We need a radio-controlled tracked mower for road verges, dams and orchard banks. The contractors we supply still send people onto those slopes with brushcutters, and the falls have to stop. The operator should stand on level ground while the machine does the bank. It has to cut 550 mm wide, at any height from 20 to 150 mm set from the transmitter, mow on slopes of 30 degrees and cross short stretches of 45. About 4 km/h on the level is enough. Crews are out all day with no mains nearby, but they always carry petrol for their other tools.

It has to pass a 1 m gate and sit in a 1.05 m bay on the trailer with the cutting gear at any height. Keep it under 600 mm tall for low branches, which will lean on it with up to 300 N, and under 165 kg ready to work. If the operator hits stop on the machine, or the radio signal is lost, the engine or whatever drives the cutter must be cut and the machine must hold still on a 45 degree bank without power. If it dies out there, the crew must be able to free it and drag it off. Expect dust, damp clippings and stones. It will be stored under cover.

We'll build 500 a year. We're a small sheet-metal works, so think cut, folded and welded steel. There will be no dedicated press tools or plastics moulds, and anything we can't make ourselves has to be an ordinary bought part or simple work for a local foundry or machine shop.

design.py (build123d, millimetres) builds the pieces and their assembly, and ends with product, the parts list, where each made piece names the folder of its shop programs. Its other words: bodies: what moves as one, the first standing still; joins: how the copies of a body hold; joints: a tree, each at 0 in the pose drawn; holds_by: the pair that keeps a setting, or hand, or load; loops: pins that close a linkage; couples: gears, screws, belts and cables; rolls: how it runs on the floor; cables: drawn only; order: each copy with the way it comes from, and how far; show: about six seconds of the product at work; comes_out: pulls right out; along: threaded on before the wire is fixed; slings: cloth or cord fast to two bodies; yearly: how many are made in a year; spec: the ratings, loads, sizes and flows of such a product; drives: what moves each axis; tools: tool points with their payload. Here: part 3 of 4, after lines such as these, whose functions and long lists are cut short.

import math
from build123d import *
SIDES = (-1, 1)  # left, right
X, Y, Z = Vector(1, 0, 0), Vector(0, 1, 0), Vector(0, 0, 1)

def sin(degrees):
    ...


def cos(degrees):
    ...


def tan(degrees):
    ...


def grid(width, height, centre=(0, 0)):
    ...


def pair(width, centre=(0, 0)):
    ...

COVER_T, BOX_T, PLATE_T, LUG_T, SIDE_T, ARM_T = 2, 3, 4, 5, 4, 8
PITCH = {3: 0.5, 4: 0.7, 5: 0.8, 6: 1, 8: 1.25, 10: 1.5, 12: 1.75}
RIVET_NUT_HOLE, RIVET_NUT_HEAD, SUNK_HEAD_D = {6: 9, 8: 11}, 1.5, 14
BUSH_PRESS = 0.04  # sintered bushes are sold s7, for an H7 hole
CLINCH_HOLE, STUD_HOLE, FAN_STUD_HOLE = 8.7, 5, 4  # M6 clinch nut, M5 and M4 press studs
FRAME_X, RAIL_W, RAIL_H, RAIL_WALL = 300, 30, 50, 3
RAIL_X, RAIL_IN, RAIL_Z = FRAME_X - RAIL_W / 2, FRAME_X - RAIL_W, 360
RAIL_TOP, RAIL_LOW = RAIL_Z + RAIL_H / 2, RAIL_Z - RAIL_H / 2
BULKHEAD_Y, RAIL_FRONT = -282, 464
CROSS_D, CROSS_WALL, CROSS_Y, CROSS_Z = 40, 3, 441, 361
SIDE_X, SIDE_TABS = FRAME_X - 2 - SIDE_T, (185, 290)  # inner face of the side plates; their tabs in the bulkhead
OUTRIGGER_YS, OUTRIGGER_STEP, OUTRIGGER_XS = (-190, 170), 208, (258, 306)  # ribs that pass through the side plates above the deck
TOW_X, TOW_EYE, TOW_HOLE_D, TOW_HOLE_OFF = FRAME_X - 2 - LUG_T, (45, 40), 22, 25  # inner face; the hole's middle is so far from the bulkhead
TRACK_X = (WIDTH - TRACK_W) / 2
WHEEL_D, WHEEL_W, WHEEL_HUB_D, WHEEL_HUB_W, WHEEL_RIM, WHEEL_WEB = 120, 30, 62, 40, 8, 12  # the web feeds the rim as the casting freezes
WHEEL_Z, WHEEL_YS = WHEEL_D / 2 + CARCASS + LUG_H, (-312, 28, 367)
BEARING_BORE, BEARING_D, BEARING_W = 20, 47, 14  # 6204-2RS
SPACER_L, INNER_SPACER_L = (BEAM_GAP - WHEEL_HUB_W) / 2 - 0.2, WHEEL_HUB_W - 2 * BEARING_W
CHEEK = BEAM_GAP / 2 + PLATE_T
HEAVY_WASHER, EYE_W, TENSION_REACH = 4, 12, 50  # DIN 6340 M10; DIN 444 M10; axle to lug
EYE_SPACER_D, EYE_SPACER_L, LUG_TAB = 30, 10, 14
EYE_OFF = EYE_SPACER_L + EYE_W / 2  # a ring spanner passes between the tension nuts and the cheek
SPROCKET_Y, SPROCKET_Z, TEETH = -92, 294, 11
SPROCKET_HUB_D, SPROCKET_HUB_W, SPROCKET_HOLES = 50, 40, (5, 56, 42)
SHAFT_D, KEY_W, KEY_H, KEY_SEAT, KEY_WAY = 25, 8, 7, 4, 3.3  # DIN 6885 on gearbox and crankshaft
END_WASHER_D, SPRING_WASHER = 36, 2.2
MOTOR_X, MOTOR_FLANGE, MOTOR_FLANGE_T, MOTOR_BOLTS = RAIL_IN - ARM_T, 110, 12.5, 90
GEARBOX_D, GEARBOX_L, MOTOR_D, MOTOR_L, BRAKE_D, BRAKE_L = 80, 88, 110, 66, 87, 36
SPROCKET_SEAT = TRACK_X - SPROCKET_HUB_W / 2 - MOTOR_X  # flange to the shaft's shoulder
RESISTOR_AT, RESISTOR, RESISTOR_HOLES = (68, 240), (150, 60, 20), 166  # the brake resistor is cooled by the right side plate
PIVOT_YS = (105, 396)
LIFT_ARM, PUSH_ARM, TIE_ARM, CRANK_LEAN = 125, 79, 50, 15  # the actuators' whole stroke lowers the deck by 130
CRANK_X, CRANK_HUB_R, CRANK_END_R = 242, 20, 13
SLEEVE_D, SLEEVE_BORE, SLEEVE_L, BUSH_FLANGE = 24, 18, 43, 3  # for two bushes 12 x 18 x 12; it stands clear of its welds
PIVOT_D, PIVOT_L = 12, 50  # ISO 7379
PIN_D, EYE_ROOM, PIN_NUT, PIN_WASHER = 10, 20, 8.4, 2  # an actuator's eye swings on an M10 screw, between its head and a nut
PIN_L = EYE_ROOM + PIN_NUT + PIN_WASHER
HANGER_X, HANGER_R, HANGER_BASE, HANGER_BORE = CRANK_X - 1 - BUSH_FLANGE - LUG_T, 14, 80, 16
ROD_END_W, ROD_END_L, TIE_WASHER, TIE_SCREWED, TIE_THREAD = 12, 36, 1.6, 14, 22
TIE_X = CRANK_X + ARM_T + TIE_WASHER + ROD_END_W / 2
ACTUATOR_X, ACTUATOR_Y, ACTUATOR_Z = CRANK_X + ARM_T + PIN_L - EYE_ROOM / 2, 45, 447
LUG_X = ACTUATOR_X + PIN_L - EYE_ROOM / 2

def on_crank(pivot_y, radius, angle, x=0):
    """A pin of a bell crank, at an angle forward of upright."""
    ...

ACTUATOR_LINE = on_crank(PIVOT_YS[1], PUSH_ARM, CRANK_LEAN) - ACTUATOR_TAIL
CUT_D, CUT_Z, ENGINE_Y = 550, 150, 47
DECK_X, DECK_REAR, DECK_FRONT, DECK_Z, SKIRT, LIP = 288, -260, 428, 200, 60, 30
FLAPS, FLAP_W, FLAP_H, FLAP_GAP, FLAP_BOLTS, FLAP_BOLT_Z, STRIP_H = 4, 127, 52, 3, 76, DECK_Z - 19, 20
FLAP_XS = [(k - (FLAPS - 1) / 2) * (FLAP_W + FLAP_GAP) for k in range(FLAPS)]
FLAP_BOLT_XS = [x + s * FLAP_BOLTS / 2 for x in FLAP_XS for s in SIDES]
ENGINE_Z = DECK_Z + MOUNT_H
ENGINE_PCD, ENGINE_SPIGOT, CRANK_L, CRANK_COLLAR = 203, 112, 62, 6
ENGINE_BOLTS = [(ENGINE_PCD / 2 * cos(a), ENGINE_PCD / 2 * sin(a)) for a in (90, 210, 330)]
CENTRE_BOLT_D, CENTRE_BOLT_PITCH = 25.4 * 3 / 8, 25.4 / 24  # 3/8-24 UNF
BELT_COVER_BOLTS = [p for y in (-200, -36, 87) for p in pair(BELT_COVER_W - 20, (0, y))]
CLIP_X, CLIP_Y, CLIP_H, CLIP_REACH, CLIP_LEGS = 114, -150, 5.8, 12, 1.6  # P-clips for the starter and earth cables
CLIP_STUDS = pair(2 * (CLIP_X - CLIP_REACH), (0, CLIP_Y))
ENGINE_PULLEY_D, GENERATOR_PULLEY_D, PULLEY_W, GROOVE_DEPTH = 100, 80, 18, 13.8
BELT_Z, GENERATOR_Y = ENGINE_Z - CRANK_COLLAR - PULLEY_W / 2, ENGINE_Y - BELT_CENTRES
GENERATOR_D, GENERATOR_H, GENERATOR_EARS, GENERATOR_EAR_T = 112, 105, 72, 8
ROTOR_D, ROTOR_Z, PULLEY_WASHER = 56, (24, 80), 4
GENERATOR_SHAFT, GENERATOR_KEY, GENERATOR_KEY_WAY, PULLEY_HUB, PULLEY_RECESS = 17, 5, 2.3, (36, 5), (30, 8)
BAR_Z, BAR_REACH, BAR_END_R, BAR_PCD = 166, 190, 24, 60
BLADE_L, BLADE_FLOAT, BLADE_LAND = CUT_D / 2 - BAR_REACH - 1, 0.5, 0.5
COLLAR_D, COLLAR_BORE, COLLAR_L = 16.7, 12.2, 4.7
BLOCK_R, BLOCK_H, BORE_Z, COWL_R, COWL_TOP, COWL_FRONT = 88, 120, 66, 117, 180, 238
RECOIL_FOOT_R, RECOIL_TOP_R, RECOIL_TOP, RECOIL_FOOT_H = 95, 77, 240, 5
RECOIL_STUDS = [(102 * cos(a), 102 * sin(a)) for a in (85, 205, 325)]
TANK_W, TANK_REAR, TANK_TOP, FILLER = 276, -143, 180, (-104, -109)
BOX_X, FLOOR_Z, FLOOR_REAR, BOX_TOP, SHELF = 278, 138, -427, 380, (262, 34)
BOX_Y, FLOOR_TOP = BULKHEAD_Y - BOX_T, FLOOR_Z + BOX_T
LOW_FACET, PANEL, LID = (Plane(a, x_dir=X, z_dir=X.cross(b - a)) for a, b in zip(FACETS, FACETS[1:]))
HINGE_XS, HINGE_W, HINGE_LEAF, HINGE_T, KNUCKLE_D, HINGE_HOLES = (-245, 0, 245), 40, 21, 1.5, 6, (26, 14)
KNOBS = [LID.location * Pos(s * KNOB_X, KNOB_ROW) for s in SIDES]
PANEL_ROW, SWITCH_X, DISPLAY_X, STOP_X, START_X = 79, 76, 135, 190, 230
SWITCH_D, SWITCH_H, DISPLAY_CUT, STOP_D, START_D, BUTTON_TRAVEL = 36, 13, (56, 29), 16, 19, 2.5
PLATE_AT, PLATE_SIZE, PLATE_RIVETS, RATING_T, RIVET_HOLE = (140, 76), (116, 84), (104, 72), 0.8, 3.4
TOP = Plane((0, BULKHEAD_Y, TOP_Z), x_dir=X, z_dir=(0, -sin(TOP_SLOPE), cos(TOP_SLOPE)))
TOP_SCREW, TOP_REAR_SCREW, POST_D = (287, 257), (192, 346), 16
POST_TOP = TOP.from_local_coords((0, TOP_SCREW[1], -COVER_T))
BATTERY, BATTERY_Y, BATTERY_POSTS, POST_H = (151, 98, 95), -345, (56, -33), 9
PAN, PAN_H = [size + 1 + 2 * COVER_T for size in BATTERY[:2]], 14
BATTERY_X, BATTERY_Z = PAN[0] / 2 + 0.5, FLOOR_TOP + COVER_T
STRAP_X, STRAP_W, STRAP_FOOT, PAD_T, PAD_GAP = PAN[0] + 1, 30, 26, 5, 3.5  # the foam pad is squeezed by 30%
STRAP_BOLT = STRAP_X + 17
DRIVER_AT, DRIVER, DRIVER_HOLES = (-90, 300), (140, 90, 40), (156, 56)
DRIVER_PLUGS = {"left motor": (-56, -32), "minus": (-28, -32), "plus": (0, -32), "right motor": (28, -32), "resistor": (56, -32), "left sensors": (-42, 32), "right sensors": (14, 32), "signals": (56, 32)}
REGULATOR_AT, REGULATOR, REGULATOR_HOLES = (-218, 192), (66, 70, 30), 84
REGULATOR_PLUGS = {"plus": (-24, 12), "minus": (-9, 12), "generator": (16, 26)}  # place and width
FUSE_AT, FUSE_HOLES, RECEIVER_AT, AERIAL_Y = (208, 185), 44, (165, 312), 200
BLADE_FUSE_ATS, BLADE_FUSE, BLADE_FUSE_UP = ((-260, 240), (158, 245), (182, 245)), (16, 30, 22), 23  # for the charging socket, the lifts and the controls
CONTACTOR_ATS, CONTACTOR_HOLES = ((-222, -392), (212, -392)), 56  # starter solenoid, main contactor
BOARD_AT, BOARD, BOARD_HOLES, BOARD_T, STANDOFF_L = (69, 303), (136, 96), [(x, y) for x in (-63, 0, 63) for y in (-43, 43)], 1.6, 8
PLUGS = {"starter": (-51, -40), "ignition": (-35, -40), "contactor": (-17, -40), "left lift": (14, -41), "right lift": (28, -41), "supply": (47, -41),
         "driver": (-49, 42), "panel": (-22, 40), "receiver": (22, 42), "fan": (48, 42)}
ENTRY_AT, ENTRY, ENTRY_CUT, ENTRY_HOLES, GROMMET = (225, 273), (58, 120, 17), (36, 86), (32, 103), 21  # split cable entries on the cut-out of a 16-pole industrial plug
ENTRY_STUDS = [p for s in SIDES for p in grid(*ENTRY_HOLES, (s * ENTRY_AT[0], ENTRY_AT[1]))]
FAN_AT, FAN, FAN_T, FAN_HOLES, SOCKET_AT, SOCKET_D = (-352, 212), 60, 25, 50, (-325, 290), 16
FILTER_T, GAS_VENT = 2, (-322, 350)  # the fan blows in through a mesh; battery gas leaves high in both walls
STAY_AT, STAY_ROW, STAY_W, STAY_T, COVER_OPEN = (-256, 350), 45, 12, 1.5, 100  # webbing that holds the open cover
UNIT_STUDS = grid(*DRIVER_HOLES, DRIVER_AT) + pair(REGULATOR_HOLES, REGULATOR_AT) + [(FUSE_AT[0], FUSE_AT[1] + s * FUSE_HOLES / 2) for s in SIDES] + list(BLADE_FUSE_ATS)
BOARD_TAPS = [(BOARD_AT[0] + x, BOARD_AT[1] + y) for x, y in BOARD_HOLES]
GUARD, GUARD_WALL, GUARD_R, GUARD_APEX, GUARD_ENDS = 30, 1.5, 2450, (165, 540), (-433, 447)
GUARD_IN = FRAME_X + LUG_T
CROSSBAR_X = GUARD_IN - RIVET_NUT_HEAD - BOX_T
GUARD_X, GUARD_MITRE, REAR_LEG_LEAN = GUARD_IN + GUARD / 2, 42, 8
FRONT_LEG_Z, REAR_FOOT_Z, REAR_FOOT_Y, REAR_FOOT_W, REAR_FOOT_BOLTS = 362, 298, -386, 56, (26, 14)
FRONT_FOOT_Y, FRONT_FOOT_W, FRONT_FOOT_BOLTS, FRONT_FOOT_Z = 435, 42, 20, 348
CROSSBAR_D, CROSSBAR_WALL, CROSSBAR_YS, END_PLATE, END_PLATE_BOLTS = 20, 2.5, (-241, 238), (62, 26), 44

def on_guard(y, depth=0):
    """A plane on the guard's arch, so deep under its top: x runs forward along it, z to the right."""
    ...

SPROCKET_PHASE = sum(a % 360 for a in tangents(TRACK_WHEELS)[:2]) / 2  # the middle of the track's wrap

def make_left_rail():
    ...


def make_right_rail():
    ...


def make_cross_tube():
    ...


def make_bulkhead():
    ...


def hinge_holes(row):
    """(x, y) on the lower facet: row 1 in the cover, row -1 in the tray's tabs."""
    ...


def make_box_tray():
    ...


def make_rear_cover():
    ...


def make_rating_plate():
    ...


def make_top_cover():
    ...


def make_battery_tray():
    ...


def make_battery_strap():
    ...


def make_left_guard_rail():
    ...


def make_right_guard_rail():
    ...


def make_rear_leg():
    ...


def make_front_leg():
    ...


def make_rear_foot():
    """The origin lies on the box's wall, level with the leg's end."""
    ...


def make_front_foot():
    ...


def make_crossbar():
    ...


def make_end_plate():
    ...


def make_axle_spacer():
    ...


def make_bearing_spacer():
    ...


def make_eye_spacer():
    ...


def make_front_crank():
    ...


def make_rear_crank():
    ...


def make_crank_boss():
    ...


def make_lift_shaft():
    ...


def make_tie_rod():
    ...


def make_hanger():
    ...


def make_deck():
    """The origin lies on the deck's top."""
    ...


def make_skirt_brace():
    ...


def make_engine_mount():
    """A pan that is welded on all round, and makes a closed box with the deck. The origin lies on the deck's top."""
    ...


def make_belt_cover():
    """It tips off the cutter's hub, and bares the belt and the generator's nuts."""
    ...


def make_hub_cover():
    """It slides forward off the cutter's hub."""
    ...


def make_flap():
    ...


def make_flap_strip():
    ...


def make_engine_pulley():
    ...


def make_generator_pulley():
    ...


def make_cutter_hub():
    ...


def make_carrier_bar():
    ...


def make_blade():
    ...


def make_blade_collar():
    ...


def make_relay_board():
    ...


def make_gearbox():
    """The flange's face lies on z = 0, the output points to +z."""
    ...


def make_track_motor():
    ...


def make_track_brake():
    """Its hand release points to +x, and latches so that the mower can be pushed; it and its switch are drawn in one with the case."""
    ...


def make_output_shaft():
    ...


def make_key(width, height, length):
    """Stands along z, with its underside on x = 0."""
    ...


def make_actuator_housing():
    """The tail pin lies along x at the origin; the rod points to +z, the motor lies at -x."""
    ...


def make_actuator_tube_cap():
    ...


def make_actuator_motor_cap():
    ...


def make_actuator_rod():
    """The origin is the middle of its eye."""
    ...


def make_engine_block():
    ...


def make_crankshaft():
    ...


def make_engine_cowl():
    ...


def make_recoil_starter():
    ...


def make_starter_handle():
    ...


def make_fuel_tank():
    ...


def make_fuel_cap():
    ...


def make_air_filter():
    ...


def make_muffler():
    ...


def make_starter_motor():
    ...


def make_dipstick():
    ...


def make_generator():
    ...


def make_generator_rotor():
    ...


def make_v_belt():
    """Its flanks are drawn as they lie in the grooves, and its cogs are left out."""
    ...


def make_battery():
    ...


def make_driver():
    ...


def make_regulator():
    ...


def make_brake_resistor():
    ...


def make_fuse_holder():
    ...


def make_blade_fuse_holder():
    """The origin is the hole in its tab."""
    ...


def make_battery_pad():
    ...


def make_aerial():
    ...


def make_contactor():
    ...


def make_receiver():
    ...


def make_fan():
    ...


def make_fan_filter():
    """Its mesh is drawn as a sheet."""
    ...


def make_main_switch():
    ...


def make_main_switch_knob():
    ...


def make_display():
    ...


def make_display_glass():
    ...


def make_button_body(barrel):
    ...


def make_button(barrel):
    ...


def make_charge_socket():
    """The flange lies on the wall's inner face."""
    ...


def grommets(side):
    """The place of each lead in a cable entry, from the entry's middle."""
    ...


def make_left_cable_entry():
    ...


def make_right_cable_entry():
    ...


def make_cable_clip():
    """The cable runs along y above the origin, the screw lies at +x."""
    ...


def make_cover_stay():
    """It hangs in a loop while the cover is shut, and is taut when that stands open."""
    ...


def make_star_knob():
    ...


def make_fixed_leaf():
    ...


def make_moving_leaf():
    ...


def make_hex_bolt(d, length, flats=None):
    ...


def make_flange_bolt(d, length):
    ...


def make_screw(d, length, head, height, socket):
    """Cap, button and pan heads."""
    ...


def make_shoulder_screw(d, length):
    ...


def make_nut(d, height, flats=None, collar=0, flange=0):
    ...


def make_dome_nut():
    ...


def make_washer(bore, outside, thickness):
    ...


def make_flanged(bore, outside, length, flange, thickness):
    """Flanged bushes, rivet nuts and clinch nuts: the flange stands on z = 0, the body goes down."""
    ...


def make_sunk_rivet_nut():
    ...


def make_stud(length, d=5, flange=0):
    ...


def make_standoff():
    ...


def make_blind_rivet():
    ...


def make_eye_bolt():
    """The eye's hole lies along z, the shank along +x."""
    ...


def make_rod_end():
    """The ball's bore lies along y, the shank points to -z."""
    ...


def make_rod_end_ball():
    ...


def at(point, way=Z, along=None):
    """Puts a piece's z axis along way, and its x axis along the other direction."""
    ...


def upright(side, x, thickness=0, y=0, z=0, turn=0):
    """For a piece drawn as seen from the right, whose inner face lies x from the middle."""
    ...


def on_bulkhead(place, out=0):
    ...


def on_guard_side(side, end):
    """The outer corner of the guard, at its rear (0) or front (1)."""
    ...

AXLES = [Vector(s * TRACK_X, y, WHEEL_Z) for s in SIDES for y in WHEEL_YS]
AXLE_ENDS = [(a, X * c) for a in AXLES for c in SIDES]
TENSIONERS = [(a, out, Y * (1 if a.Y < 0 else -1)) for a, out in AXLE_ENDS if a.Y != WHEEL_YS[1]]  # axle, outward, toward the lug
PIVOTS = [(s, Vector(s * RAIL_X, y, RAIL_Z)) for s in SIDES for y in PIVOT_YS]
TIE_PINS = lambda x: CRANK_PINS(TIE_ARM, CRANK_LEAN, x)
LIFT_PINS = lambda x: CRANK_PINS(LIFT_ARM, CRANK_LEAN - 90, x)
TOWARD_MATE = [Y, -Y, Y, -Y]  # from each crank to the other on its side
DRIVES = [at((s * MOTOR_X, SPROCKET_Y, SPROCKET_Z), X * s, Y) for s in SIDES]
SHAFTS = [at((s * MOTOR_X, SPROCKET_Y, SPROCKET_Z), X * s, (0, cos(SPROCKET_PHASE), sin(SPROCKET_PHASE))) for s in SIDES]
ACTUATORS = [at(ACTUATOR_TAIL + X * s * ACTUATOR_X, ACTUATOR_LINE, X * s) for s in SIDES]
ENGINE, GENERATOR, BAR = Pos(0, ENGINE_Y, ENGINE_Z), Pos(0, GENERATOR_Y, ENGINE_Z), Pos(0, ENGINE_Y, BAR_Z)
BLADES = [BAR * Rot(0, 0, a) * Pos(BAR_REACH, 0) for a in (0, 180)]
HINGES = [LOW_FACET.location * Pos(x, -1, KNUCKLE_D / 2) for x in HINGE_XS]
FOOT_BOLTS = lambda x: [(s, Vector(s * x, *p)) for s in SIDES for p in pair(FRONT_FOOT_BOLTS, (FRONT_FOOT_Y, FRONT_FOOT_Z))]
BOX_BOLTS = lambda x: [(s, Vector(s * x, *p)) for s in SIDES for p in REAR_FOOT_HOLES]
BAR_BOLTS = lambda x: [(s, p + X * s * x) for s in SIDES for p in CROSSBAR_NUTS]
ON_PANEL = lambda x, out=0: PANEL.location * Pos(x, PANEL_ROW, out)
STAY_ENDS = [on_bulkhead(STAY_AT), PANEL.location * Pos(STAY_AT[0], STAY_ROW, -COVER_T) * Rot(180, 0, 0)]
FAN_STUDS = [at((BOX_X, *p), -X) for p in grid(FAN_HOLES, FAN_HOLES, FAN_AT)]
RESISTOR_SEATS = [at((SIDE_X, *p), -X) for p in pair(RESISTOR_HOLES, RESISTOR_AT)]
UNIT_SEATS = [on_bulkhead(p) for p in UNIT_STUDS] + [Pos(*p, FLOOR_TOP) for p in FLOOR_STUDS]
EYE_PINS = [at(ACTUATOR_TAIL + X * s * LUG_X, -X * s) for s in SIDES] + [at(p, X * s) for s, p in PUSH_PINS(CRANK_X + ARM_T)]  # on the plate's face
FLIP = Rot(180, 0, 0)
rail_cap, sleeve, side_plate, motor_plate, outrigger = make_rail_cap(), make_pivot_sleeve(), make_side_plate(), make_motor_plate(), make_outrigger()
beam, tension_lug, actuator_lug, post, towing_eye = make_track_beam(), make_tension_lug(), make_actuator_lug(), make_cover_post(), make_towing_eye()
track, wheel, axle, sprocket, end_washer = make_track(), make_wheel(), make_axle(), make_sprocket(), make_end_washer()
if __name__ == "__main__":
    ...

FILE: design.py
    axle_spacer, bearing_spacer, eye_spacer = make_axle_spacer(), make_bearing_spacer(), make_eye_spacer()
    gearbox, track_motor, track_brake, output_shaft, sprocket_key = make_gearbox(), make_track_motor(), make_track_brake(), make_output_shaft(), make_key(KEY_W, KEY_H, 32)
    inner_ring, outer_ring = make_washer(BEARING_BORE, 28.6, BEARING_W), make_washer(29.2, BEARING_D, BEARING_W)
    front_crank, rear_crank, boss, tie_rod, hanger = make_front_crank(), make_rear_crank(), make_crank_boss(), make_tie_rod(), make_hanger()
    housing, tube_cap, motor_cap, rod = make_actuator_housing(), make_actuator_tube_cap(), make_actuator_motor_cap(), make_actuator_rod()
    rod_end, ball, eye_bolt, flap, blade, collar = make_rod_end(), make_rod_end_ball(), make_eye_bolt(), make_flap(), make_blade(), make_blade_collar()
    rear_leg, front_leg, rear_foot, front_foot, crossbar, end_plate = make_rear_leg(), make_front_leg(), make_rear_foot(), make_front_foot(), make_crossbar(), make_end_plate()
    battery_tray, blade_fuse, clip = make_battery_tray(), make_blade_fuse_holder(), make_cable_clip()
    battery, contactor, knob, fixed_leaf, moving_leaf = make_battery(), make_contactor(), make_star_knob(), make_fixed_leaf(), make_moving_leaf()
    pivot_bush, hanger_bush = make_flanged(PIVOT_D, SLEEVE_BORE + BUSH_PRESS, 12, 24, BUSH_FLANGE), make_flanged(PIN_D, HANGER_BORE + BUSH_PRESS, 8, 22, BUSH_FLANGE)
    rivet_nut_6, rivet_nut_8, clinch_nut = make_flanged(6, 9, 15.5, 13, RIVET_NUT_HEAD), make_sunk_rivet_nut(), make_flanged(6, CLINCH_HOLE, 4.9, 11, 4)
    pivot_screw, eye_screw, hanger_screw = make_shoulder_screw(PIVOT_D, PIVOT_L), make_screw(PIN_D, 50, 16, 10, 8), make_shoulder_screw(PIN_D, 10)
    bolt_8x16, bolt_8x30, bolt_10x30, bolt_12x30 = (make_hex_bolt(*size) for size in ((8, 16), (8, 30), (10, 30), (12, 30)))
    flange_6x12, flange_6x16, flange_6x20 = (make_flange_bolt(6, length) for length in (12, 16, 20))
    flange_8x20, flange_8x25, flange_10x25, flange_10x40 = (make_flange_bolt(*size) for size in ((8, 20), (8, 25), (10, 25), (10, 40)))
    pan_3x5, button_6x12, button_6x20 = make_screw(3, 5, 5.6, 2.4, 2), make_screw(6, 12, 10.5, 3.3, 4), make_screw(6, 20, 10.5, 3.3, 4)
    nut_10, thin_nut_8, dome_nut = make_nut(10, PIN_NUT), make_nut(8, 4), make_dome_nut()
    lock_nut_4, lock_nut_6, lock_nut_12 = make_nut(4, 3.2, collar=1.8), make_nut(6, 5.2, collar=1.8), make_nut(12, 10.8, collar=3.6)
    flange_nut_5, flange_nut_6, flange_nut_8, flange_nut_10 = make_nut(5, 5, flange=11.8), make_nut(6, 6, flange=14.2), make_nut(8, 8, flange=17.9), make_nut(10, 10, 15, flange=21.8)
    heavy_washer, tie_washer, blade_washer = make_washer(10.5, 28, HEAVY_WASHER), make_washer(8.4, 16, TIE_WASHER), make_washer(13, 37, 3)
    short_stud, long_stud, entry_stud, standoff, rivet = make_stud(8), make_stud(10), make_stud(30), make_standoff(), make_blind_rivet()
    spring_washer, eye_washer, unit_stud, fan_stud = make_washer(10.2, 18.1, SPRING_WASHER), make_washer(10.5, 20, PIN_WASHER), make_stud(12), make_stud(35, FAN_STUD_HOLE)

    assembly = Compound(children=[
        Pos() * make_bulkhead(),  # Bulkhead-1
        Pos(-RAIL_X, 0, RAIL_Z) * make_left_rail(),  # Left rail-1
        Pos(RAIL_X, 0, RAIL_Z) * make_right_rail(),  # Right rail-1
        Pos(0, CROSS_Y, CROSS_Z) * make_cross_tube(),  # Cross tube-1
        *[at((s * RAIL_X, RAIL_FRONT, RAIL_Z), Y, X) * rail_cap for s in SIDES],  # Rail cap
        *[at(p, X) * sleeve for s, p in PIVOTS],  # Pivot sleeve
        *[upright(s, SIDE_X, SIDE_T) * side_plate for s in SIDES],  # Side plate
        *[upright(s, MOTOR_X, ARM_T, SPROCKET_Y, SPROCKET_Z) * motor_plate for s in SIDES],  # Motor plate
        *[at((0, y, 0), -Y * s, X * s) * outrigger for s in SIDES for y in OUTRIGGER_YS],  # Outrigger
        *[Pos(s * TRACK_X, 0) * beam for s in SIDES],  # Track beam
        *[at(a + out * CHEEK + way * (TENSION_REACH - LUG_T / 2), way, out) * tension_lug for a, out, way in TENSIONERS],  # Tension lug
        *[upright(s, LUG_X, ARM_T, ACTUATOR_Y, ACTUATOR_Z) * actuator_lug for s in SIDES],  # Actuator lug
        *[at(POST_TOP + X * s * TOP_SCREW[0], TOP.z_dir, X) * post for s in SIDES],  # Cover post
        *[upright(s, TOW_X, LUG_T, BOX_Y, RAIL_Z) * towing_eye for s in SIDES],  # Towing eye
        Pos() * make_box_tray(),  # Box tray-1
        *[Pos(s * BATTERY_X, BATTERY_Y, FLOOR_TOP) * FLIP * battery_tray for s in SIDES],  # Battery tray
        *[at(p, X * s) * rivet_nut_8 for s, p in FOOT_BOLTS(FRAME_X)],  # Foot rivet nut
        *[p * Pos(0, 0, -COVER_T - BOX_T) * FLIP * clinch_nut for p in KNOBS],  # Knob nut
        *[at(p + X * c * SLEEVE_L / 2, X * c) * pivot_bush for s, p in PIVOTS for c in SIDES],  # Pivot bush

        *[upright(1, s * TRACK_X) * track for s in SIDES],  # Track
        *[at(a, X) * wheel for a in AXLES],  # Wheel
        *[at(a, X) * axle for a in AXLES],  # Axle
        *[at(a + out * (WHEEL_HUB_W / 2 - BEARING_W), out) * inner_ring for a, out in AXLE_ENDS],  # Bearing inner ring
        *[at(a + out * (WHEEL_HUB_W / 2 - BEARING_W), out) * outer_ring for a, out in AXLE_ENDS],  # Bearing outer ring
        *[at(a + out * WHEEL_HUB_W / 2, out) * axle_spacer for a, out in AXLE_ENDS],  # Axle spacer
        *[at(a - X * INNER_SPACER_L / 2, X) * bearing_spacer for a in AXLES],  # Bearing spacer
        *[at(a + out * CHEEK, out) * heavy_washer for a, out in AXLE_ENDS if a.Y == WHEEL_YS[1]],  # Axle washer
        *[at(a + out * CHEEK, out) * eye_spacer for a, out, way in TENSIONERS],  # Eye spacer
        *[at(a + out * (CHEEK + HEAVY_WASHER), out) * flange_10x25 for a, out in AXLE_ENDS if a.Y == WHEEL_YS[1]],  # Middle axle bolt
        *[at(a + out * (CHEEK + EYE_SPACER_L + EYE_W), out) * flange_10x40 for a, out, way in TENSIONERS],  # End axle bolt
        *[at(a + out * (CHEEK + EYE_OFF), out, way) * eye_bolt for a, out, way in TENSIONERS],  # Tension screw
        *[at(a + out * (CHEEK + EYE_OFF) + way * (TENSION_REACH - LUG_T / 2), -way, Z) * nut_10 for a, out, way in TENSIONERS],  # Tension nut
        *[at(a + out * (CHEEK + EYE_OFF) + way * (TENSION_REACH + LUG_T / 2), way, Z) * nut_10 for a, out, way in TENSIONERS],  # Tension lock nut
        *[p * gearbox for p in DRIVES],  # Gearbox
        *[p * Pos(0, 0, -MOTOR_FLANGE_T) * track_motor for p in DRIVES],  # Track motor
        *[at((s * (MOTOR_X - MOTOR_FLANGE_T - MOTOR_L), SPROCKET_Y, SPROCKET_Z), X * s, Z) * track_brake for s in SIDES],  # Track brake
        *[p * Pos(*q, -MOTOR_FLANGE_T) * FLIP * flange_6x20 for p in DRIVES for q in grid(MOTOR_BOLTS, MOTOR_BOLTS)],  # Gearbox screw
        *[p * output_shaft for p in SHAFTS],  # Output shaft

        *[p * Pos(SHAFT_D / 2 - KEY_SEAT, 0, SPROCKET_SEAT + SPROCKET_HUB_W / 2 - 1) * sprocket_key for p in SHAFTS],  # Sprocket key
        *[p * Pos(0, 0, SPROCKET_SEAT + SPROCKET_HUB_W / 2) * sprocket for p in SHAFTS],  # Sprocket
        *[p * Pos(0, 0, SPROCKET_SEAT + SPROCKET_HUB_W) * end_washer for p in SHAFTS],  # End washer
        *[p * Pos(0, 0, SPROCKET_SEAT + SPROCKET_HUB_W + ARM_T) * spring_washer for p in SHAFTS],  # Spring washer
        *[p * Pos(0, 0, SPROCKET_SEAT + SPROCKET_HUB_W + ARM_T + SPRING_WASHER) * bolt_10x30 for p in SHAFTS],  # Sprocket bolt

        at((0, PIVOT_YS[1], RAIL_Z), X) * make_lift_shaft(),  # Lift shaft-1
        *[upright(s, CRANK_X, ARM_T, PIVOT_YS[1], RAIL_Z, -CRANK_LEAN) * front_crank for s in SIDES],  # Front crank
        *[upright(s, CRANK_X, ARM_T, PIVOT_YS[0], RAIL_Z, -CRANK_LEAN) * rear_crank for s in SIDES],  # Rear crank
        *[at((s * (CRANK_X + ARM_T), p.Y, p.Z), X * s) * boss for s, p in PIVOTS],  # Crank boss
        *[at(p - X * s * PIVOT_L / 2, X * s) * pivot_screw for s, p in PIVOTS],  # Pivot screw
        *[at(p, X * s) * tie_washer for s, p in TIE_PINS(CRANK_X + ARM_T)],  # Tie washer
        *[at(p, X * s) * bolt_8x30 for s, p in TIE_PINS(TIE_X + ROD_END_W / 2)],  # Tie bolt
        *[at(p, -X * s) * flange_nut_8 for s, p in TIE_PINS(CRANK_X)],  # Tie bolt nut
        *[at(p, -way, Z) * rod_end for (s, p), way in zip(TIE_PINS(TIE_X), TOWARD_MATE)],  # Rod end
        *[at(p, -way, Z) * ball for (s, p), way in zip(TIE_PINS(TIE_X), TOWARD_MATE)],  # Rod end ball
        *[at(p + way * ROD_END_L, way, Z) * thin_nut_8 for (s, p), way in zip(TIE_PINS(TIE_X), TOWARD_MATE)],  # Tie rod nut
        *[at(on_crank(sum(PIVOT_YS) / 2, TIE_ARM, CRANK_LEAN, s * TIE_X), Y) * tie_rod for s in SIDES],  # Tie rod
        *[p * housing for p in ACTUATORS],  # Actuator housing
        *[p * tube_cap for p in ACTUATORS],  # Actuator tube cap
        *[p * motor_cap for p in ACTUATORS],  # Actuator motor cap
        *[p * Pos(0, 0, ACTUATOR_LINE.length) * rod for p in ACTUATORS],  # Actuator rod
        *[p * Pos(0, 0, PIN_L) * eye_screw for p in EYE_PINS],  # Eye screw
        *[p * Pos(0, 0, PIN_WASHER) * nut_10 for p in EYE_PINS],  # Eye nut
        *[p * eye_washer for p in EYE_PINS],  # Eye washer
        *[p * Pos(0, 0, -ARM_T) * FLIP * flange_nut_10 for p in EYE_PINS],  # Eye lock nut
        *[at(p, -X * s) * hanger_screw for s, p in LIFT_PINS(CRANK_X)],  # Hanger screw
        *[at(p, X * s) * thin_nut_8 for s, p in LIFT_PINS(CRANK_X + ARM_T)],  # Hanger screw nut

        Pos(0, 0, DECK_Z) * make_deck(),  # Deck-1
        Pos(0, 0, DECK_Z) * make_engine_mount(),  # Engine mount-1
        Pos(0, 0, DECK_Z - SKIRT) * make_skirt_brace(),  # Skirt brace-1
        *[at(p, way.cross(Z), way) * hanger for (s, p), way in zip(LIFT_PINS(HANGER_X + LUG_T / 2), TOWARD_MATE)],  # Hanger
        *[at(p, X * s) * hanger_bush for s, p in LIFT_PINS(HANGER_X + LUG_T)],  # Hanger bush
        *[at((x, DECK_FRONT, FLAP_BOLT_Z), Y, -X) * flap for x in FLAP_XS],  # Flap
        at((0, DECK_FRONT + PLATE_T, FLAP_BOLT_Z), Y, X) * make_flap_strip(),  # Flap strip-1
        *[at((x, DECK_FRONT + PLATE_T + BOX_T, FLAP_BOLT_Z), Y) * flange_6x20 for x in FLAP_BOLT_XS],  # Flap bolt
        *[at((x, DECK_FRONT - BOX_T, FLAP_BOLT_Z), -Y) * lock_nut_6 for x in FLAP_BOLT_XS],  # Flap nut
        Pos(0, 0, DECK_Z - BOX_T - COVER_T) * make_belt_cover(),  # Belt cover-1
        Pos(0, 0, DECK_Z - BOX_T - COVER_T) * make_hub_cover(),  # Hub cover-1
        *[Pos(*p, DECK_Z - BOX_T - COVER_T) * FLIP * flange_6x12 for p in BELT_COVER_BOLTS],  # Belt cover bolt
        *[Pos(*p, DECK_Z) * flange_nut_6 for p in BELT_COVER_BOLTS],  # Belt cover nut
        *[Pos(*p, ENGINE_Z - PLATE_T) * unit_stud for p in CLIP_STUDS],  # Clip stud
        *[at((s * CLIP_X, CLIP_Y, ENGINE_Z), Z, -X * s) * clip for s in SIDES],  # Cable clip
        *[Pos(*p, ENGINE_Z + CLIP_LEGS) * flange_nut_5 for p in CLIP_STUDS],  # Clip nut
        ENGINE * make_engine_block(),  # Engine block-1
        ENGINE * make_crankshaft(),  # Crankshaft-1
        ENGINE * make_engine_cowl(),  # Engine cowl-1
        ENGINE * make_recoil_starter(),  # Recoil starter-1
        *[ENGINE * Pos(*p, COWL_TOP + RECOIL_FOOT_H) * dome_nut for p in RECOIL_STUDS],  # Recoil nut
        ENGINE * make_starter_handle(),  # Starter handle-1
        ENGINE * make_fuel_tank(),  # Fuel tank-1
        ENGINE * Pos(*FILLER, TANK_TOP + 12) * make_fuel_cap(),  # Fuel cap-1
        ENGINE * make_air_filter(),  # Air filter-1
        ENGINE * make_muffler(),  # Muffler-1
        ENGINE * make_starter_motor(),  # Starter motor-1
        ENGINE * make_dipstick(),  # Dipstick-1
        *[ENGINE * Pos(*p, -PLATE_T) * FLIP * flange_8x20 for p in ENGINE_BOLTS],  # Engine bolt
        ENGINE * Pos(SHAFT_D / 2 - KEY_SEAT, 0, -CRANK_L / 2) * make_key(KEY_W, KEY_H, 40),  # Crankshaft key-1
        Pos(0, ENGINE_Y, BELT_Z) * make_engine_pulley(),  # Engine pulley-1
        BAR * make_cutter_hub(),  # Cutter hub-1
        BAR * FLIP * end_washer,  # End washer-3
        BAR * Pos(0, 0, -ARM_T) * FLIP * make_hex_bolt(CENTRE_BOLT_D, 31.75, 14.3),  # Centre bolt-1
        BAR * make_carrier_bar(),  # Carrier bar-1
        *[BAR * p * FLIP * flange_8x20 for p in PolarLocations(BAR_PCD / 2, 4)],  # Bar bolt
        *[p * Pos(0, 0, -BLADE_FLOAT) * blade for p in BLADES],  # Blade
        *[p * FLIP * collar for p in BLADES],  # Blade collar
        *[p * Pos(0, 0, -COLLAR_L) * FLIP * blade_washer for p in BLADES],  # Blade washer
        *[p * Pos(0, 0, -COLLAR_L - 3) * FLIP * bolt_12x30 for p in BLADES],  # Blade bolt
        *[p * Pos(0, 0, ARM_T) * lock_nut_12 for p in BLADES],  # Blade nut
        GENERATOR * make_generator(),  # Generator-1
        GENERATOR * make_generator_rotor(),  # Generator rotor-1
        GENERATOR * Pos(GENERATOR_SHAFT / 2 - 3, 0, -7.5) * make_key(GENERATOR_KEY, GENERATOR_KEY, 12),  # Generator key-1
        Pos(0, GENERATOR_Y, BELT_Z) * make_generator_pulley(),  # Generator pulley-1
        Pos(0, GENERATOR_Y, BELT_Z - PULLEY_W / 2 + PULLEY_RECESS[1]) * FLIP * make_washer(6.4, 25, PULLEY_WASHER),  # Pulley washer-1
        Pos(0, GENERATOR_Y, BELT_Z - PULLEY_W / 2 + PULLEY_RECESS[1] - PULLEY_WASHER) * FLIP * flange_6x16,  # Pulley bolt-1
        *[GENERATOR * Pos(*p, GENERATOR_EAR_T) * flange_8x25 for p in pair(2 * GENERATOR_EARS)],  # Generator bolt
        *[GENERATOR * Pos(*p, -PLATE_T) * FLIP * flange_nut_8 for p in pair(2 * GENERATOR_EARS)],  # Generator nut
        Pos(0, ENGINE_Y, BELT_Z) * make_v_belt(),  # V-belt-1

        *[Pos(s * BATTERY_X, BATTERY_Y, BATTERY_Z) * battery for s in SIDES],  # Battery
        Pos(0, BATTERY_Y, FLOOR_TOP) * make_battery_strap(),  # Battery strap-1
        Pos(0, BATTERY_Y, BATTERY_Z + BATTERY[2] + PAD_GAP) * make_battery_pad(),  # Battery pad-1
        *[Pos(s * STRAP_BOLT, BATTERY_Y, BATTERY_Z) * flange_6x12 for s in SIDES],  # Strap bolt
        *[at((s * STRAP_BOLT, BATTERY_Y, FLOOR_Z), -Z) * flange_nut_6 for s in SIDES],  # Strap nut
        on_bulkhead(DRIVER_AT) * make_driver(),  # Motor driver-1
        on_bulkhead(REGULATOR_AT) * make_regulator(),  # Regulator-1
        at((SIDE_X, *RESISTOR_AT), -X, Y) * make_brake_resistor(),  # Brake resistor-1
        *[p * Pos(0, 0, -SIDE_T) * FLIP * flange_6x16 for p in RESISTOR_SEATS],  # Resistor bolt
        *[p * Pos(0, 0, COVER_T) * flange_nut_6 for p in RESISTOR_SEATS],  # Resistor nut
        on_bulkhead(FUSE_AT) * make_fuse_holder(),  # Fuse holder-1
        on_bulkhead(RECEIVER_AT) * make_receiver(),  # Receiver-1
        Pos(RAIL_X, AERIAL_Y, RAIL_TOP) * make_aerial(),  # Aerial-1
        *[on_bulkhead(p) * blade_fuse for p in BLADE_FUSE_ATS],  # Blade fuse holder
        *[Pos(*p, FLOOR_TOP) * contactor for p in CONTACTOR_ATS],  # Contactor
        *[p * Pos(0, 0, -BOX_T) * unit_stud for p in UNIT_SEATS],  # Unit stud
        *[p * Pos(0, 0, 3) * flange_nut_5 for p in UNIT_SEATS],  # Unit nut
        *[on_bulkhead(p) * standoff for p in BOARD_TAPS],  # Standoff
        on_bulkhead(BOARD_AT, STANDOFF_L) * make_relay_board(),  # Relay board-1
        *[on_bulkhead(p, STANDOFF_L + BOARD_T) * pan_3x5 for p in BOARD_TAPS],  # Board screw
        on_bulkhead((-ENTRY_AT[0], ENTRY_AT[1]), -BOX_T) * FLIP * make_left_cable_entry(),  # Left cable entry-1
        on_bulkhead(ENTRY_AT, -BOX_T) * FLIP * make_right_cable_entry(),  # Right cable entry-1
        *[on_bulkhead(p) * FLIP * entry_stud for p in ENTRY_STUDS],  # Entry stud
        *[on_bulkhead(p, -BOX_T - ENTRY[2]) * FLIP * flange_nut_5 for p in ENTRY_STUDS],  # Entry nut
        at((BOX_X - BOX_T, *FAN_AT), -X, Y) * make_fan_filter(),  # Fan filter-1
        at((BOX_X - BOX_T - FILTER_T, *FAN_AT), -X, Y) * make_fan(),  # Fan-1
        *[p * fan_stud for p in FAN_STUDS],  # Fan stud
        *[p * Pos(0, 0, BOX_T + FILTER_T + FAN_T) * lock_nut_4 for p in FAN_STUDS],  # Fan nut
        at((BOX_T - BOX_X, *SOCKET_AT), -X, Y) * make_charge_socket(),  # Charge socket-1
        at((-BOX_X, *SOCKET_AT), -X) * make_nut(SOCKET_D, 2, 19),  # Charge socket nut-1

        Pos() * make_rear_cover(),  # Rear cover-1
        ON_PANEL(SWITCH_X) * make_main_switch(),  # Main switch-1
        ON_PANEL(SWITCH_X, SWITCH_H) * make_main_switch_knob(),  # Main switch knob-1
        ON_PANEL(SWITCH_X, -COVER_T) * FLIP * make_nut(SWITCH_D, 5, 42),  # Main switch nut-1
        ON_PANEL(DISPLAY_X) * make_display(),  # Display-1
        ON_PANEL(DISPLAY_X, 2) * make_display_glass(),  # Display glass-1
        ON_PANEL(STOP_X) * make_button_body(STOP_D),  # Stop switch-1
        ON_PANEL(STOP_X) * make_button(STOP_D),  # Stop button-1
        ON_PANEL(STOP_X, -COVER_T) * FLIP * make_nut(STOP_D, 3, 19),  # Stop switch nut-1
        ON_PANEL(START_X) * make_button_body(START_D),  # Start switch-1
        ON_PANEL(START_X) * make_button(START_D),  # Start button-1
        ON_PANEL(START_X, -COVER_T) * FLIP * make_nut(START_D, 3, 22),  # Start switch nut-1
        LOW_FACET.location * Pos(*PLATE_AT) * make_rating_plate(),  # Rating plate-1
        *[LOW_FACET.location * Pos(*p, RATING_T) * rivet for p in grid(*PLATE_RIVETS, PLATE_AT)],  # Rivet
        *[p * fixed_leaf for p in HINGES],  # Fixed leaf
        *[p * moving_leaf for p in HINGES],  # Moving leaf
        *[LOW_FACET.location * Pos(*p, -BOX_T) * long_stud for p in hinge_holes(-1)],  # Tray stud
        *[LOW_FACET.location * Pos(*p, -COVER_T) * short_stud for p in hinge_holes(1)],  # Cover stud
        *[LOW_FACET.location * Pos(*p, HINGE_T) * dome_nut for row in (-1, 1) for p in hinge_holes(row)],  # Dome nut
        *[p * knob for p in KNOBS],  # Star knob
        Pos(STAY_AT[0], 0) * make_cover_stay(),  # Cover stay-1
        STAY_ENDS[0] * Pos(0, 0, -BOX_T) * unit_stud,  # Stay stud-1
        STAY_ENDS[1] * make_stud(10, flange=6.5),  # Weld stud-1
        *[p * Pos(0, 0, STAY_T) * flange_nut_5 for p in STAY_ENDS],  # Stay nut
        Pos() * make_top_cover(),  # Top cover-1
        *[TOP.location * Pos(*p) * button_6x12 for p in pair(2 * TOP_SCREW[0], (0, TOP_SCREW[1]))],  # Top cover screw
        *[at((x, BULKHEAD_Y + COVER_T, z), Y) * clinch_nut for x, z in pair(2 * TOP_REAR_SCREW[0], (0, TOP_REAR_SCREW[1]))],  # Top cover nut
        *[on_bulkhead(p) * flange_6x12 for p in pair(2 * TOP_REAR_SCREW[0], (0, TOP_REAR_SCREW[1]))],  # Top cover bolt

        upright(1, -GUARD_X) * make_left_guard_rail(),  # Left guard rail-1
        upright(1, GUARD_X) * make_right_guard_rail(),  # Right guard rail-1
        *[on_guard_side(s, 0) * rear_leg for s in SIDES],  # Rear leg
        *[on_guard_side(s, 1) * front_leg for s in SIDES],  # Front leg
        *[at((s * BOX_X, REAR_FOOT_Y, REAR_FOOT_Z), Z, X * s) * rear_foot for s in SIDES],  # Rear foot
        *[upright(s, FRAME_X, LUG_T, FRONT_FOOT_Y, FRONT_FOOT_Z) * front_foot for s in SIDES],  # Front foot
        *[at(p, X * s) * flange_8x25 for s, p in FOOT_BOLTS(GUARD_IN)],  # Front foot bolt
        *[at(p, X * s) * bolt_8x16 for s, p in BOX_BOLTS(BOX_X + LUG_T)],  # Rear foot bolt
        *[at(p, -X * s) * flange_nut_8 for s, p in BOX_BOLTS(BOX_X - BOX_T)],  # Rear foot nut
        *[on_guard(y, GUARD / 2).location * crossbar for y in CROSSBAR_YS],  # Crossbar
        *[on_guard(y, GUARD / 2).location * Pos(0, 0, s * (CROSSBAR_X + BOX_T / 2) - BOX_T / 2) * end_plate for y in CROSSBAR_YS for s in SIDES],  # End plate
        *[at(p, -X * s) * rivet_nut_6 for s, p in BAR_BOLTS(GUARD_IN)],  # Guard rivet nut
        *[at(p, -X * s) * button_6x20 for s, p in BAR_BOLTS(CROSSBAR_X)],  # Crossbar screw
    ])


# The product

RED, BLACK, ZINC, STEEL = "#d5121e paint", "#121316 paint", "zinc steel", "mild steel S235"
ENGINE_BLACK = "#26282e plastic"
GEARMOTOR = "brushless planetary gear motor 24 V 500 W, 36:1, 80 mm gearhead for 2500 N radial load, with Hall sensors and spring-applied brake 5 N m with latching hand release and release switch"
ACTUATOR = "electric linear actuator with brushed motor 24 V, 1500 N, 6 mm/s, stroke 80, with end switches"
PETROL = "vertical-shaft petrol engine 224 cc, 4.5 kW, recoil and 24 V electric start, shaft 25 x 62"
DYNAMO = "brushless permanent-magnet generator 28 V 1500 W"
ISOLATOR = "rotary battery isolator switch 48 V 100 A"
METER = "battery display 12 to 60 V, snap-in"
STOP, START = "stainless push-button switch, 16 mm barrel, latching, 1 NC, 3 A", "stainless push-button switch, 19 mm barrel, momentary, 1 NO, 5 A"
ENTRY_FRAME = "split cable entry frame 120 x 58 for a 36 x 86 cut-out, with eight slit grommets, IP54"
SOCKET = "round charging socket for a 16 mm hole, 2 pins, 7 A"
HINGE = "butt hinge 40 x 42 x 1.5, steel, 2 holes a leaf"
ROD_END = "female rod end M8, right-hand, bore 8, 10 kN"
BEARING = "sealed deep-groove ball bearing 6204-2RS, 20 x 47 x 14"
HANDS = ("left", "right")
WHEEL_NAMES = [f"{hand} {where} wheel" for hand in HANDS for where in ("rear", "middle", "front")]


def made(finish, material=STEEL, *names):
    return {name: {"folder": name.lower().replace(" ", "_"), "material": material, "finish": finish} for name in names}


def bought(name, finish=ZINC, grams=None, material=None, *threads, **more):
    extra = {"grams": grams, "material": material, "threads": list(threads)}
    return {"bought": name, "finish": finish, **{key: value for key, value in extra.items() if value}, **more}


def thread(male, d, start, end, pitch=None, x=0, y=0):
    return {"male": male, "d": d, "pitch": pitch or PITCH[d], "from": [x, y, start], "to": [x, y, end]}


def flange_bolt(d, length):
    return bought(f"serrated hex flange bolt M{d} x {length}, class 8.8, zinc plated, DIN 6921", ZINC, round(d * d * (length + 22) * 0.0062, 1), "steel, class 8.8", thread(True, d, -2 * PITCH[d], -length))


def flange_nut(d):
    return bought(f"serrated flange nut M{d}, class 8, zinc plated, DIN 6923", ZINC, {5: 2, 6: 3.8, 8: 7.9, 10: 13}[d], "steel, class 8", thread(False, d, 0, d))


def shoulder_screw(d, length, grams):
    return bought(f"shoulder screw {d} x {length}, M{d - 2}, ISO 7379, 12.9, with locking patch", ZINC, grams, "alloy steel 12.9", thread(True, d - 2, -3, {10: -13, 12: -16}[d]))


def rivet_nut(d, head, grip, start, end, grams):
    return bought(f"steel rivet nut M{d} with {head} head, grip to {grip}", ZINC, grams, "zinc steel", thread(False, d, start, end))


def bush(size, grams):
    return bought(f"flanged sintered bush {size}", "bronze, brass-coloured", grams, "sintered bronze SINT-A50, oil-soaked")


def of(piece, *numbers):
    return [f"{piece}-{n}" for n in numbers or (1,)]


def upto(piece, last, first=1):
    return of(piece, *range(first, last + 1))


def ones(*pieces):
    return [f"{piece}-1" for piece in pieces]


def put(copies, way=None, travel=60, **more):
    return {"put": copies, **({"from": list(way), "travel": travel} if way else {}), **more}


def group(name, steps, way=None, travel=60, **more):
    return [{"group": name, "steps": steps}, put([f"@{name}"], way, travel, **more)]


def hinge(name, on, moves, point, axis=X, **more):
    return {"name": name, "type": "hinge", "on": on, "moves": moves, "at": list(point), "axis": list(axis), **more}


def joined(kind, *pairs):
    return [[a, b, kind] for a, b in pairs]


ENGINE_PARTS = ones("Engine block", "Engine cowl", "Recoil starter", "Starter handle", "Fuel tank", "Fuel cap", "Air filter", "Muffler", "Starter motor", "Dipstick")
RAILS, GUARD_RAILS = ones("Left rail", "Right rail"), ones("Left guard rail", "Right guard rail")
EACH_SIDE = [(k, s, HANDS[k - 1], X * s) for k, s in enumerate(SIDES, 1)]  # number, sign, name, outward


def side_joins(k):
    rail, plate, beam, arch = RAILS[k - 1], f"Side plate-{k}", f"Track beam-{k}", GUARD_RAILS[k - 1]
    two, four = (2 * k - 1, 2 * k), range(4 * k - 3, 4 * k + 1)
    return [  # all welds are MAG fillets
        *joined("weld", *[(rail, c) for c in ["Bulkhead-1", "Cross tube-1", plate, *of("Pivot sleeve", *two), f"Rail cap-{k}", f"Motor plate-{k}", f"Actuator lug-{k}", f"Cover post-{k}"]]),
        *joined("weld", (plate, "Bulkhead-1"), (f"Towing eye-{k}", "Bulkhead-1"), *[(c, d) for c in of("Outrigger", *two) for d in (rail, plate, beam)], *[(c, beam) for c in of("Tension lug", *four)]),
        *joined("weld", (f"Crank boss-{two[0]}", f"Rear crank-{k}"), (f"Crank boss-{two[1]}", f"Front crank-{k}"), (f"Front crank-{k}", "Lift shaft-1")),
        *joined("weld", (arch, f"Rear leg-{k}"), (arch, f"Front leg-{k}"), (f"Rear leg-{k}", f"Rear foot-{k}"), (f"Front leg-{k}", f"Front foot-{k}"), *[(f"Crossbar-{k}", c) for c in of("End plate", *two)]),
        *joined("crimp", *[(c, rail) for c in of("Foot rivet nut", *two)], *[(c, arch) for c in of("Guard rivet nut", *four)]),
        *joined("press", (f"Knob nut-{k}", "Bulkhead-1"), (f"Top cover nut-{k}", "Top cover-1")),  # clinched: the sheet flows into an undercut
    ]


def chassis_order():
    steps = [put(ones("Bulkhead")), put(RAILS, Y), put(ones("Cross tube"), Y), put(upto("Rail cap", 2), Y)]
    for k, s, hand, out in EACH_SIDE:
        steps += [put(of("Pivot sleeve", 2 * k - 1, 2 * k), out), put(of("Motor plate", k), -out)]
        steps += group(f"{hand} side", [put(of("Side plate", k)), put(of("Outrigger", 2 * k - 1, 2 * k), Z, 140)], path=[[0, BOX_T + 1, 0], [0, 0, -RAIL_H - 10]])
        steps += group(f"{hand} beam", [put(of("Track beam", k)), put(of("Tension lug", 4 * k - 3, 4 * k - 1), -X), put(of("Tension lug", 4 * k - 2, 4 * k), X)], out)
    steps += [put(upto("Actuator lug", 2) + upto("Cover post", 2), Z), put(upto("Towing eye", 2), -Y)]
    steps += group("box", [put(ones("Box tray")), put(upto("Battery tray", 2), Z, 250)], -Y, 100)
    steps += [put(upto("Knob nut", 2), -LID.z_dir, 10), put(upto("Tray stud", 6), -LOW_FACET.z_dir, 14), put(upto("Fan stud", 4), X, 40),
              put(upto("Entry stud", len(ENTRY_STUDS)), -Y, 35), put(upto("Unit stud", len(UNIT_STUDS)) + ones("Stay stud"), Y, 15), put(upto("Unit stud", len(UNIT_SEATS), len(UNIT_STUDS) + 1), -Z, 15)]
    for k, s, hand, out in EACH_SIDE:
        steps += [put(of("Foot rivet nut", 2 * k - 1, 2 * k), out, 30), put(of("Pivot bush", 4 * k - 3, 4 * k - 1), -X, 20), put(of("Pivot bush", 4 * k - 2, 4 * k), X, 20)]
    return steps + [put(ones("Brake resistor"), -X, 30), put(upto("Resistor bolt", 2), X, 30), put(upto("Resistor nut", 2), -X, 30)]


def running_gear_order(k, s, hand, out):
    steps = []
    for n in range(3 * k - 2, 3 * k + 1):
        rings = lambda m: of("Bearing inner ring", m) + of("Bearing outer ring", m)
        steps += group(WHEEL_NAMES[n - 1], [put(of("Wheel", n)), put(rings(2 * n - 1), -X, 30), put(of("Bearing spacer", n), X, 40), put(rings(2 * n), X, 30)], -Z, 120)
        steps += [put(of("Axle spacer", 2 * n - 1, 2 * n), -Z), put(of("Axle", n), out, 70)]
    for c, way in enumerate((-X, X)):
        ends = (4 * k - 3 + c, 4 * k - 1 + c)
        for n, toward in zip(ends, (Y, -Y)):
            steps += group(f"tensioner {n}", [put(of("Tension screw", n)), put(of("Tension nut", n), toward, 50)], -toward, 50)
            steps += [put(of("Tension lock nut", n), toward, 32)]
        steps += [put(of("Axle washer", 2 * k - 1 + c) + of("Eye spacer", *ends), -Z), put(of("Middle axle bolt", 2 * k - 1 + c), way, 80), put(of("End axle bolt", *ends), way, 45)]
    motor = [put(of("Gearbox", k) + of("Track motor", k) + of("Track brake", k) + of("Output shaft", k)), put(of("Sprocket key", k), (0, cos(SPROCKET_PHASE), sin(SPROCKET_PHASE)), 15)]
    return steps + [*group(f"{hand} gearmotor", motor, -out, 150), put(upto("Gearbox screw", 4 * k, 4 * k - 3), path=[list(-out * 150), list(Z * 200)]), put(of("Sprocket", k), out), put(of("End washer", k), out),
                    put(of("Spring washer", k), out), put(of("Sprocket bolt", k), out), put(of("Track", k), in_place="wound")]  # endless, levered over the slackened wheels


def lift_order():
    shaft = [put(ones("Lift shaft")), *[put(of(piece, n), out) for k, s, hand, out in EACH_SIDE for piece, n in (("Front crank", k), ("Crank boss", 2 * k))]]
    steps = group("lift shaft", shaft, Z, 100)
    for k, s, hand, out in EACH_SIDE:
        steps += group(f"{hand} rear crank", [put(of("Rear crank", k)), put(of("Crank boss", 2 * k - 1), out)], Z, 100) + [put(of("Pivot screw", 2 * k - 1, 2 * k), out, 70)]
    deck = [put(ones("Deck")), put(ones("Skirt brace"), -Z, 20), *group("mount", [put(ones("Engine mount")), put(upto("Clip stud", 2), -Z, 15)], Z),
            put(upto("Hanger", 4), Z), put(of("Hanger bush", 1, 2), -X, 20), put(of("Hanger bush", 3, 4), X, 20),
            put(upto("Flap", FLAPS), Y), put(ones("Flap strip"), Y), put(upto("Flap bolt", 2 * FLAPS), Y), put(upto("Flap nut", 2 * FLAPS), -Y, 20),
            put(upto("Cable clip", 2), Z, 15), put(upto("Clip nut", 2), Z, 15)]
    steps += group("deck", deck, -Z, 400)
    for k, s, hand, out in EACH_SIDE:
        two = (2 * k - 1, 2 * k)
        tie = [put(of("Tie rod", k))]
        for n, way in zip(two, (-Y, Y)):
            tie += [put(of("Tie rod nut", n), way, 30), put(of("Rod end", n) + of("Rod end ball", n), way, 30)]
        steps += [put(of("Hanger screw", *two), -out, 40), put(of("Hanger screw nut", *two), path=[list(out * 8), list(Z * 100)]),
                  put(of("Tie washer", *two), out, 15), *group(f"{hand} tie rod", tie, Z), put(of("Tie bolt", *two), out, 40), put(of("Tie bolt nut", *two), -out, 20),
                  *[put(of(piece, n), way, 15) for n, way in ((k, -out), (k + 2, out)) for piece in ("Eye washer", "Eye nut")],
                  put([f"Actuator {part}-{k}" for part in ("housing", "tube cap", "motor cap", "rod")], Z),
                  put(of("Eye screw", k), -out), put(of("Eye screw", k + 2), out), put(of("Eye lock nut", k), out, 15), put(of("Eye lock nut", k + 2), -out, 15)]
    return steps

def power_order():
    engine = [put(ENGINE_PARTS + ones("Crankshaft")), put(upto("Recoil nut", 3), Z, 20), put(ones("Crankshaft key"), X, 15), put(ones("Engine pulley"), -Z, 70)]
    generator = [put(ones("Generator", "Generator rotor")), put(ones("Generator key"), X, 10)]
    cutter = [put(ones("Carrier bar")), *[put(upto(piece, 2), -Z, 40) for piece in ("Blade collar", "Blade", "Blade washer", "Blade bolt")], put(upto("Blade nut", 2), Z, 30)]
    return [*group("engine", engine, Z, 300), put(upto("Engine bolt", 3), -Z), *group("generator", generator, Z, 260), put(upto("Generator bolt", 2), Z, 140), put(upto("Generator nut", 2), -Z),
            *[put(ones(piece), -Z) for piece in ("Generator pulley", "Pulley washer", "Pulley bolt")],
            put(ones("V-belt"), in_place="wound"),  # endless, laid over both pulleys through the deck's opening
            put(ones("Belt cover", "Hub cover"), -Z), put(upto("Belt cover bolt", len(BELT_COVER_BOLTS)), -Z), put(upto("Belt cover nut", len(BELT_COVER_BOLTS)), Z, 15),
            put(ones("Cutter hub"), -Z), *group("cutter", cutter, -Z), put(upto("Bar bolt", 4), -Z), put(of("End washer", 3), -Z), put(ones("Centre bolt"), -Z)]


def box_order():
    low, panel = LOW_FACET.z_dir, PANEL.z_dir
    cover = [put(ones("Rear cover")), put(ones("Weld stud"), -panel, 15), put(upto("Cover stud", 6), -low, 15), put(ones("Rating plate"), low), put(upto("Rivet", 4), low, 20),
             put(ones("Main switch", "Main switch knob"), panel), put(ones("Display", "Display glass"), panel), put(ones("Stop switch", "Stop button"), panel),
             put(ones("Start switch", "Start button"), panel), put(ones("Main switch nut", "Stop switch nut", "Start switch nut"), -panel, 50)]
    guard = []
    for k, s, hand, out in EACH_SIDE:
        frame = [put([GUARD_RAILS[k - 1]]), put(of("Rear leg", k) + of("Front leg", k), -Z), put(of("Rear foot", k), -Z), put(of("Front foot", k), -out), put(upto("Guard rivet nut", 4 * k, 4 * k - 3), -out, 30)]
        guard += [*group(f"{hand} guard", frame, Z, 250), put(of("Front foot bolt", 2 * k - 1, 2 * k), out, 30),
                  put(of("Rear foot bolt", 2 * k - 1, 2 * k), path=[list(out * 16.3), list(Z * 40)]), put(of("Rear foot nut", 2 * k - 1, 2 * k), -out, 25)]
    for k in (1, 2):
        guard += group(f"crossbar {k}", [put(of("Crossbar", k)), put(of("End plate", 2 * k - 1), -X), put(of("End plate", 2 * k), X)], Z)
    return [put(ones("Left cable entry", "Right cable entry"), Y, 30), put(upto("Entry nut", len(ENTRY_STUDS)), Y, 15), put(ones("Aerial"), Z, 15),
            put(ones("Fan filter"), -X, 40), put(ones("Fan"), -X, 40), put(upto("Fan nut", 4), -X, 40), put(ones("Charge socket"), X, 30), put(ones("Charge socket nut"), -X, 20),
            put(ones("Motor driver", "Regulator", "Fuse holder", "Receiver") + upto("Blade fuse holder", len(BLADE_FUSE_ATS)) + upto("Standoff", len(BOARD_HOLES)), -Y, 15), put(upto("Unit nut", len(UNIT_STUDS)), -Y, 50),
            put(ones("Relay board"), -Y), put(upto("Board screw", len(BOARD_HOLES)), -Y, 30),
            put(upto("Contactor", 2), Z, 220), put(upto("Unit nut", len(UNIT_SEATS), len(UNIT_STUDS) + 1), Z),
            put(upto("Battery", 2), path=[[0, 0, PAN_H], [0, -200, 0]]), *group("strap", [put(ones("Battery strap")), put(ones("Battery pad"), -Z, 110)], path=[[0, 0, 12], [0, -200, 0]]),
            put(upto("Strap bolt", 2), Z, 30), put(upto("Strap nut", 2), -Z, 20),
            *group("top cover", [put(ones("Top cover")), put(upto("Top cover nut", 2), Y, 15)], Z, 150), put(upto("Top cover screw", 2), TOP.z_dir, 30), put(upto("Top cover bolt", 2), -Y, 40),
            *guard, put(upto("Crossbar screw", 4), X, 30), put(upto("Crossbar screw", 8, 5), -X, 30),
            put(ones("Cover stay"), -Y, 15), put(of("Stay nut", 1), -Y, 15),
            put(of("Stay nut", 2), path=[list(-panel * 14), list(X * 40), list(Z * 250)]),  # it goes on after the hinges, with the cover swung open
            *group("rear cover", cover, panel, 40), *[put(of("Fixed leaf", n) + of("Moving leaf", n), low, 20) for n in (1, 2, 3)], put(upto("Dome nut", 12), low, 20),
            put(upto("Star knob", 2), LID.z_dir, 30)]


def cable(d, colour, body, *way):
    """Runs from point to point and rounds each corner at 3.2 diameters; a body's name takes over the points after it."""
    stations = []
    for item in way:
        if isinstance(item, str):
            body = item
        else:
            stations.append((body, Vector(item)))
    runs = [(b[1] - a[1]).normalized() for a, b in zip(stations, stations[1:])]
    through = [(*stations[0], runs[0])]
    for (body, corner), before, after in zip(stations[1:], runs, runs[1:]):
        cut = 3.2 * d * tan(before.get_angle(after) / 2)
        through += [(body, corner - before * cut, before), (body, corner + after * cut, after)]
    through += [(*stations[-1], runs[-1])]
    return {"d": d, "finish": f"{colour} plastic", "through": [[body, list(point), list(run)] for body, point, run in through]}


def straight(start, way, length):
    """A cable's end and the first corner after it."""
    return Vector(start), Vector(start) + way * length


def from_wall(place, height, length, across=0, up=0):
    return straight((place[0] + across, BOX_Y - height, place[1] + up), -Y, length)


def from_board(plug, length):
    return from_wall(BOARD_AT, STANDOFF_L + BOARD_T, length, *PLUGS[plug])


def from_driver(plug, length):
    return from_wall(DRIVER_AT, DRIVER[2] + 6, length, *DRIVER_PLUGS[plug])


def from_regulator(plug, length, pin=0):
    return from_wall(REGULATOR_AT, REGULATOR[2] + 6, length, REGULATOR_PLUGS[plug][0] + 8 * pin, -27)


def from_panel(x, depth, way, length):
    return straight(ON_PANEL(x, -depth).position, way, length)


def from_switch(side):
    return straight(ON_PANEL(SWITCH_X + side * 10, -38).position + DOWN_PANEL * 5, DOWN_PANEL, 74)


def from_post(battery, side, way, length):
    post = Vector(battery * BATTERY_X + side * BATTERY_POSTS[0], BATTERY_Y + BATTERY_POSTS[1], BATTERY_Z + BATTERY[2] + POST_H - 3.5)
    return straight(post + way * (3.5 if way == Z else 6), way, length)


def from_stud(contactor, side, way, length):
    stud = Vector(*CONTACTOR_ATS[contactor], FLOOR_TOP + 49) + X * side * 10
    return straight(stud + way * 5, way, length)


def from_coil(contactor, length):
    return straight(Vector(*CONTACTOR_ATS[contactor], FLOOR_TOP + 29) + Y * 24, Z, length)


def from_blade_fuse(n, end, length):
    return from_wall(BLADE_FUSE_ATS[n], BLADE_FUSE[2], length, up=BLADE_FUSE_UP + 9 * end)


def through_wall(side, lead, inside, outside):
    x, z = grommets(side)[lead]
    return [Vector(side * ENTRY_AT[0] + x, y, ENTRY_AT[1] + z) for y in (BOX_Y - inside, BULKHEAD_Y + ENTRY[2] + outside)]


def through_clip(side):
    return [Vector(side * CLIP_X, CLIP_Y + y, ENGINE_Z + CLIP_H) for y in (-78, 20)]


def to(ends):
    return ends[::-1]


def motor_lead(side, length, up):
    return to(straight((side * (MOTOR_X - MOTOR_FLANGE_T - MOTOR_L / 2), SPROCKET_Y - MOTOR_D / 2 - 10, SPROCKET_Z + up), -Y, length))


def generator_lead(phase, length):
    return to(straight((-GENERATOR_D / 2 - 6, GENERATOR_Y + 8 * phase, ENGINE_Z + 80), -X, length))
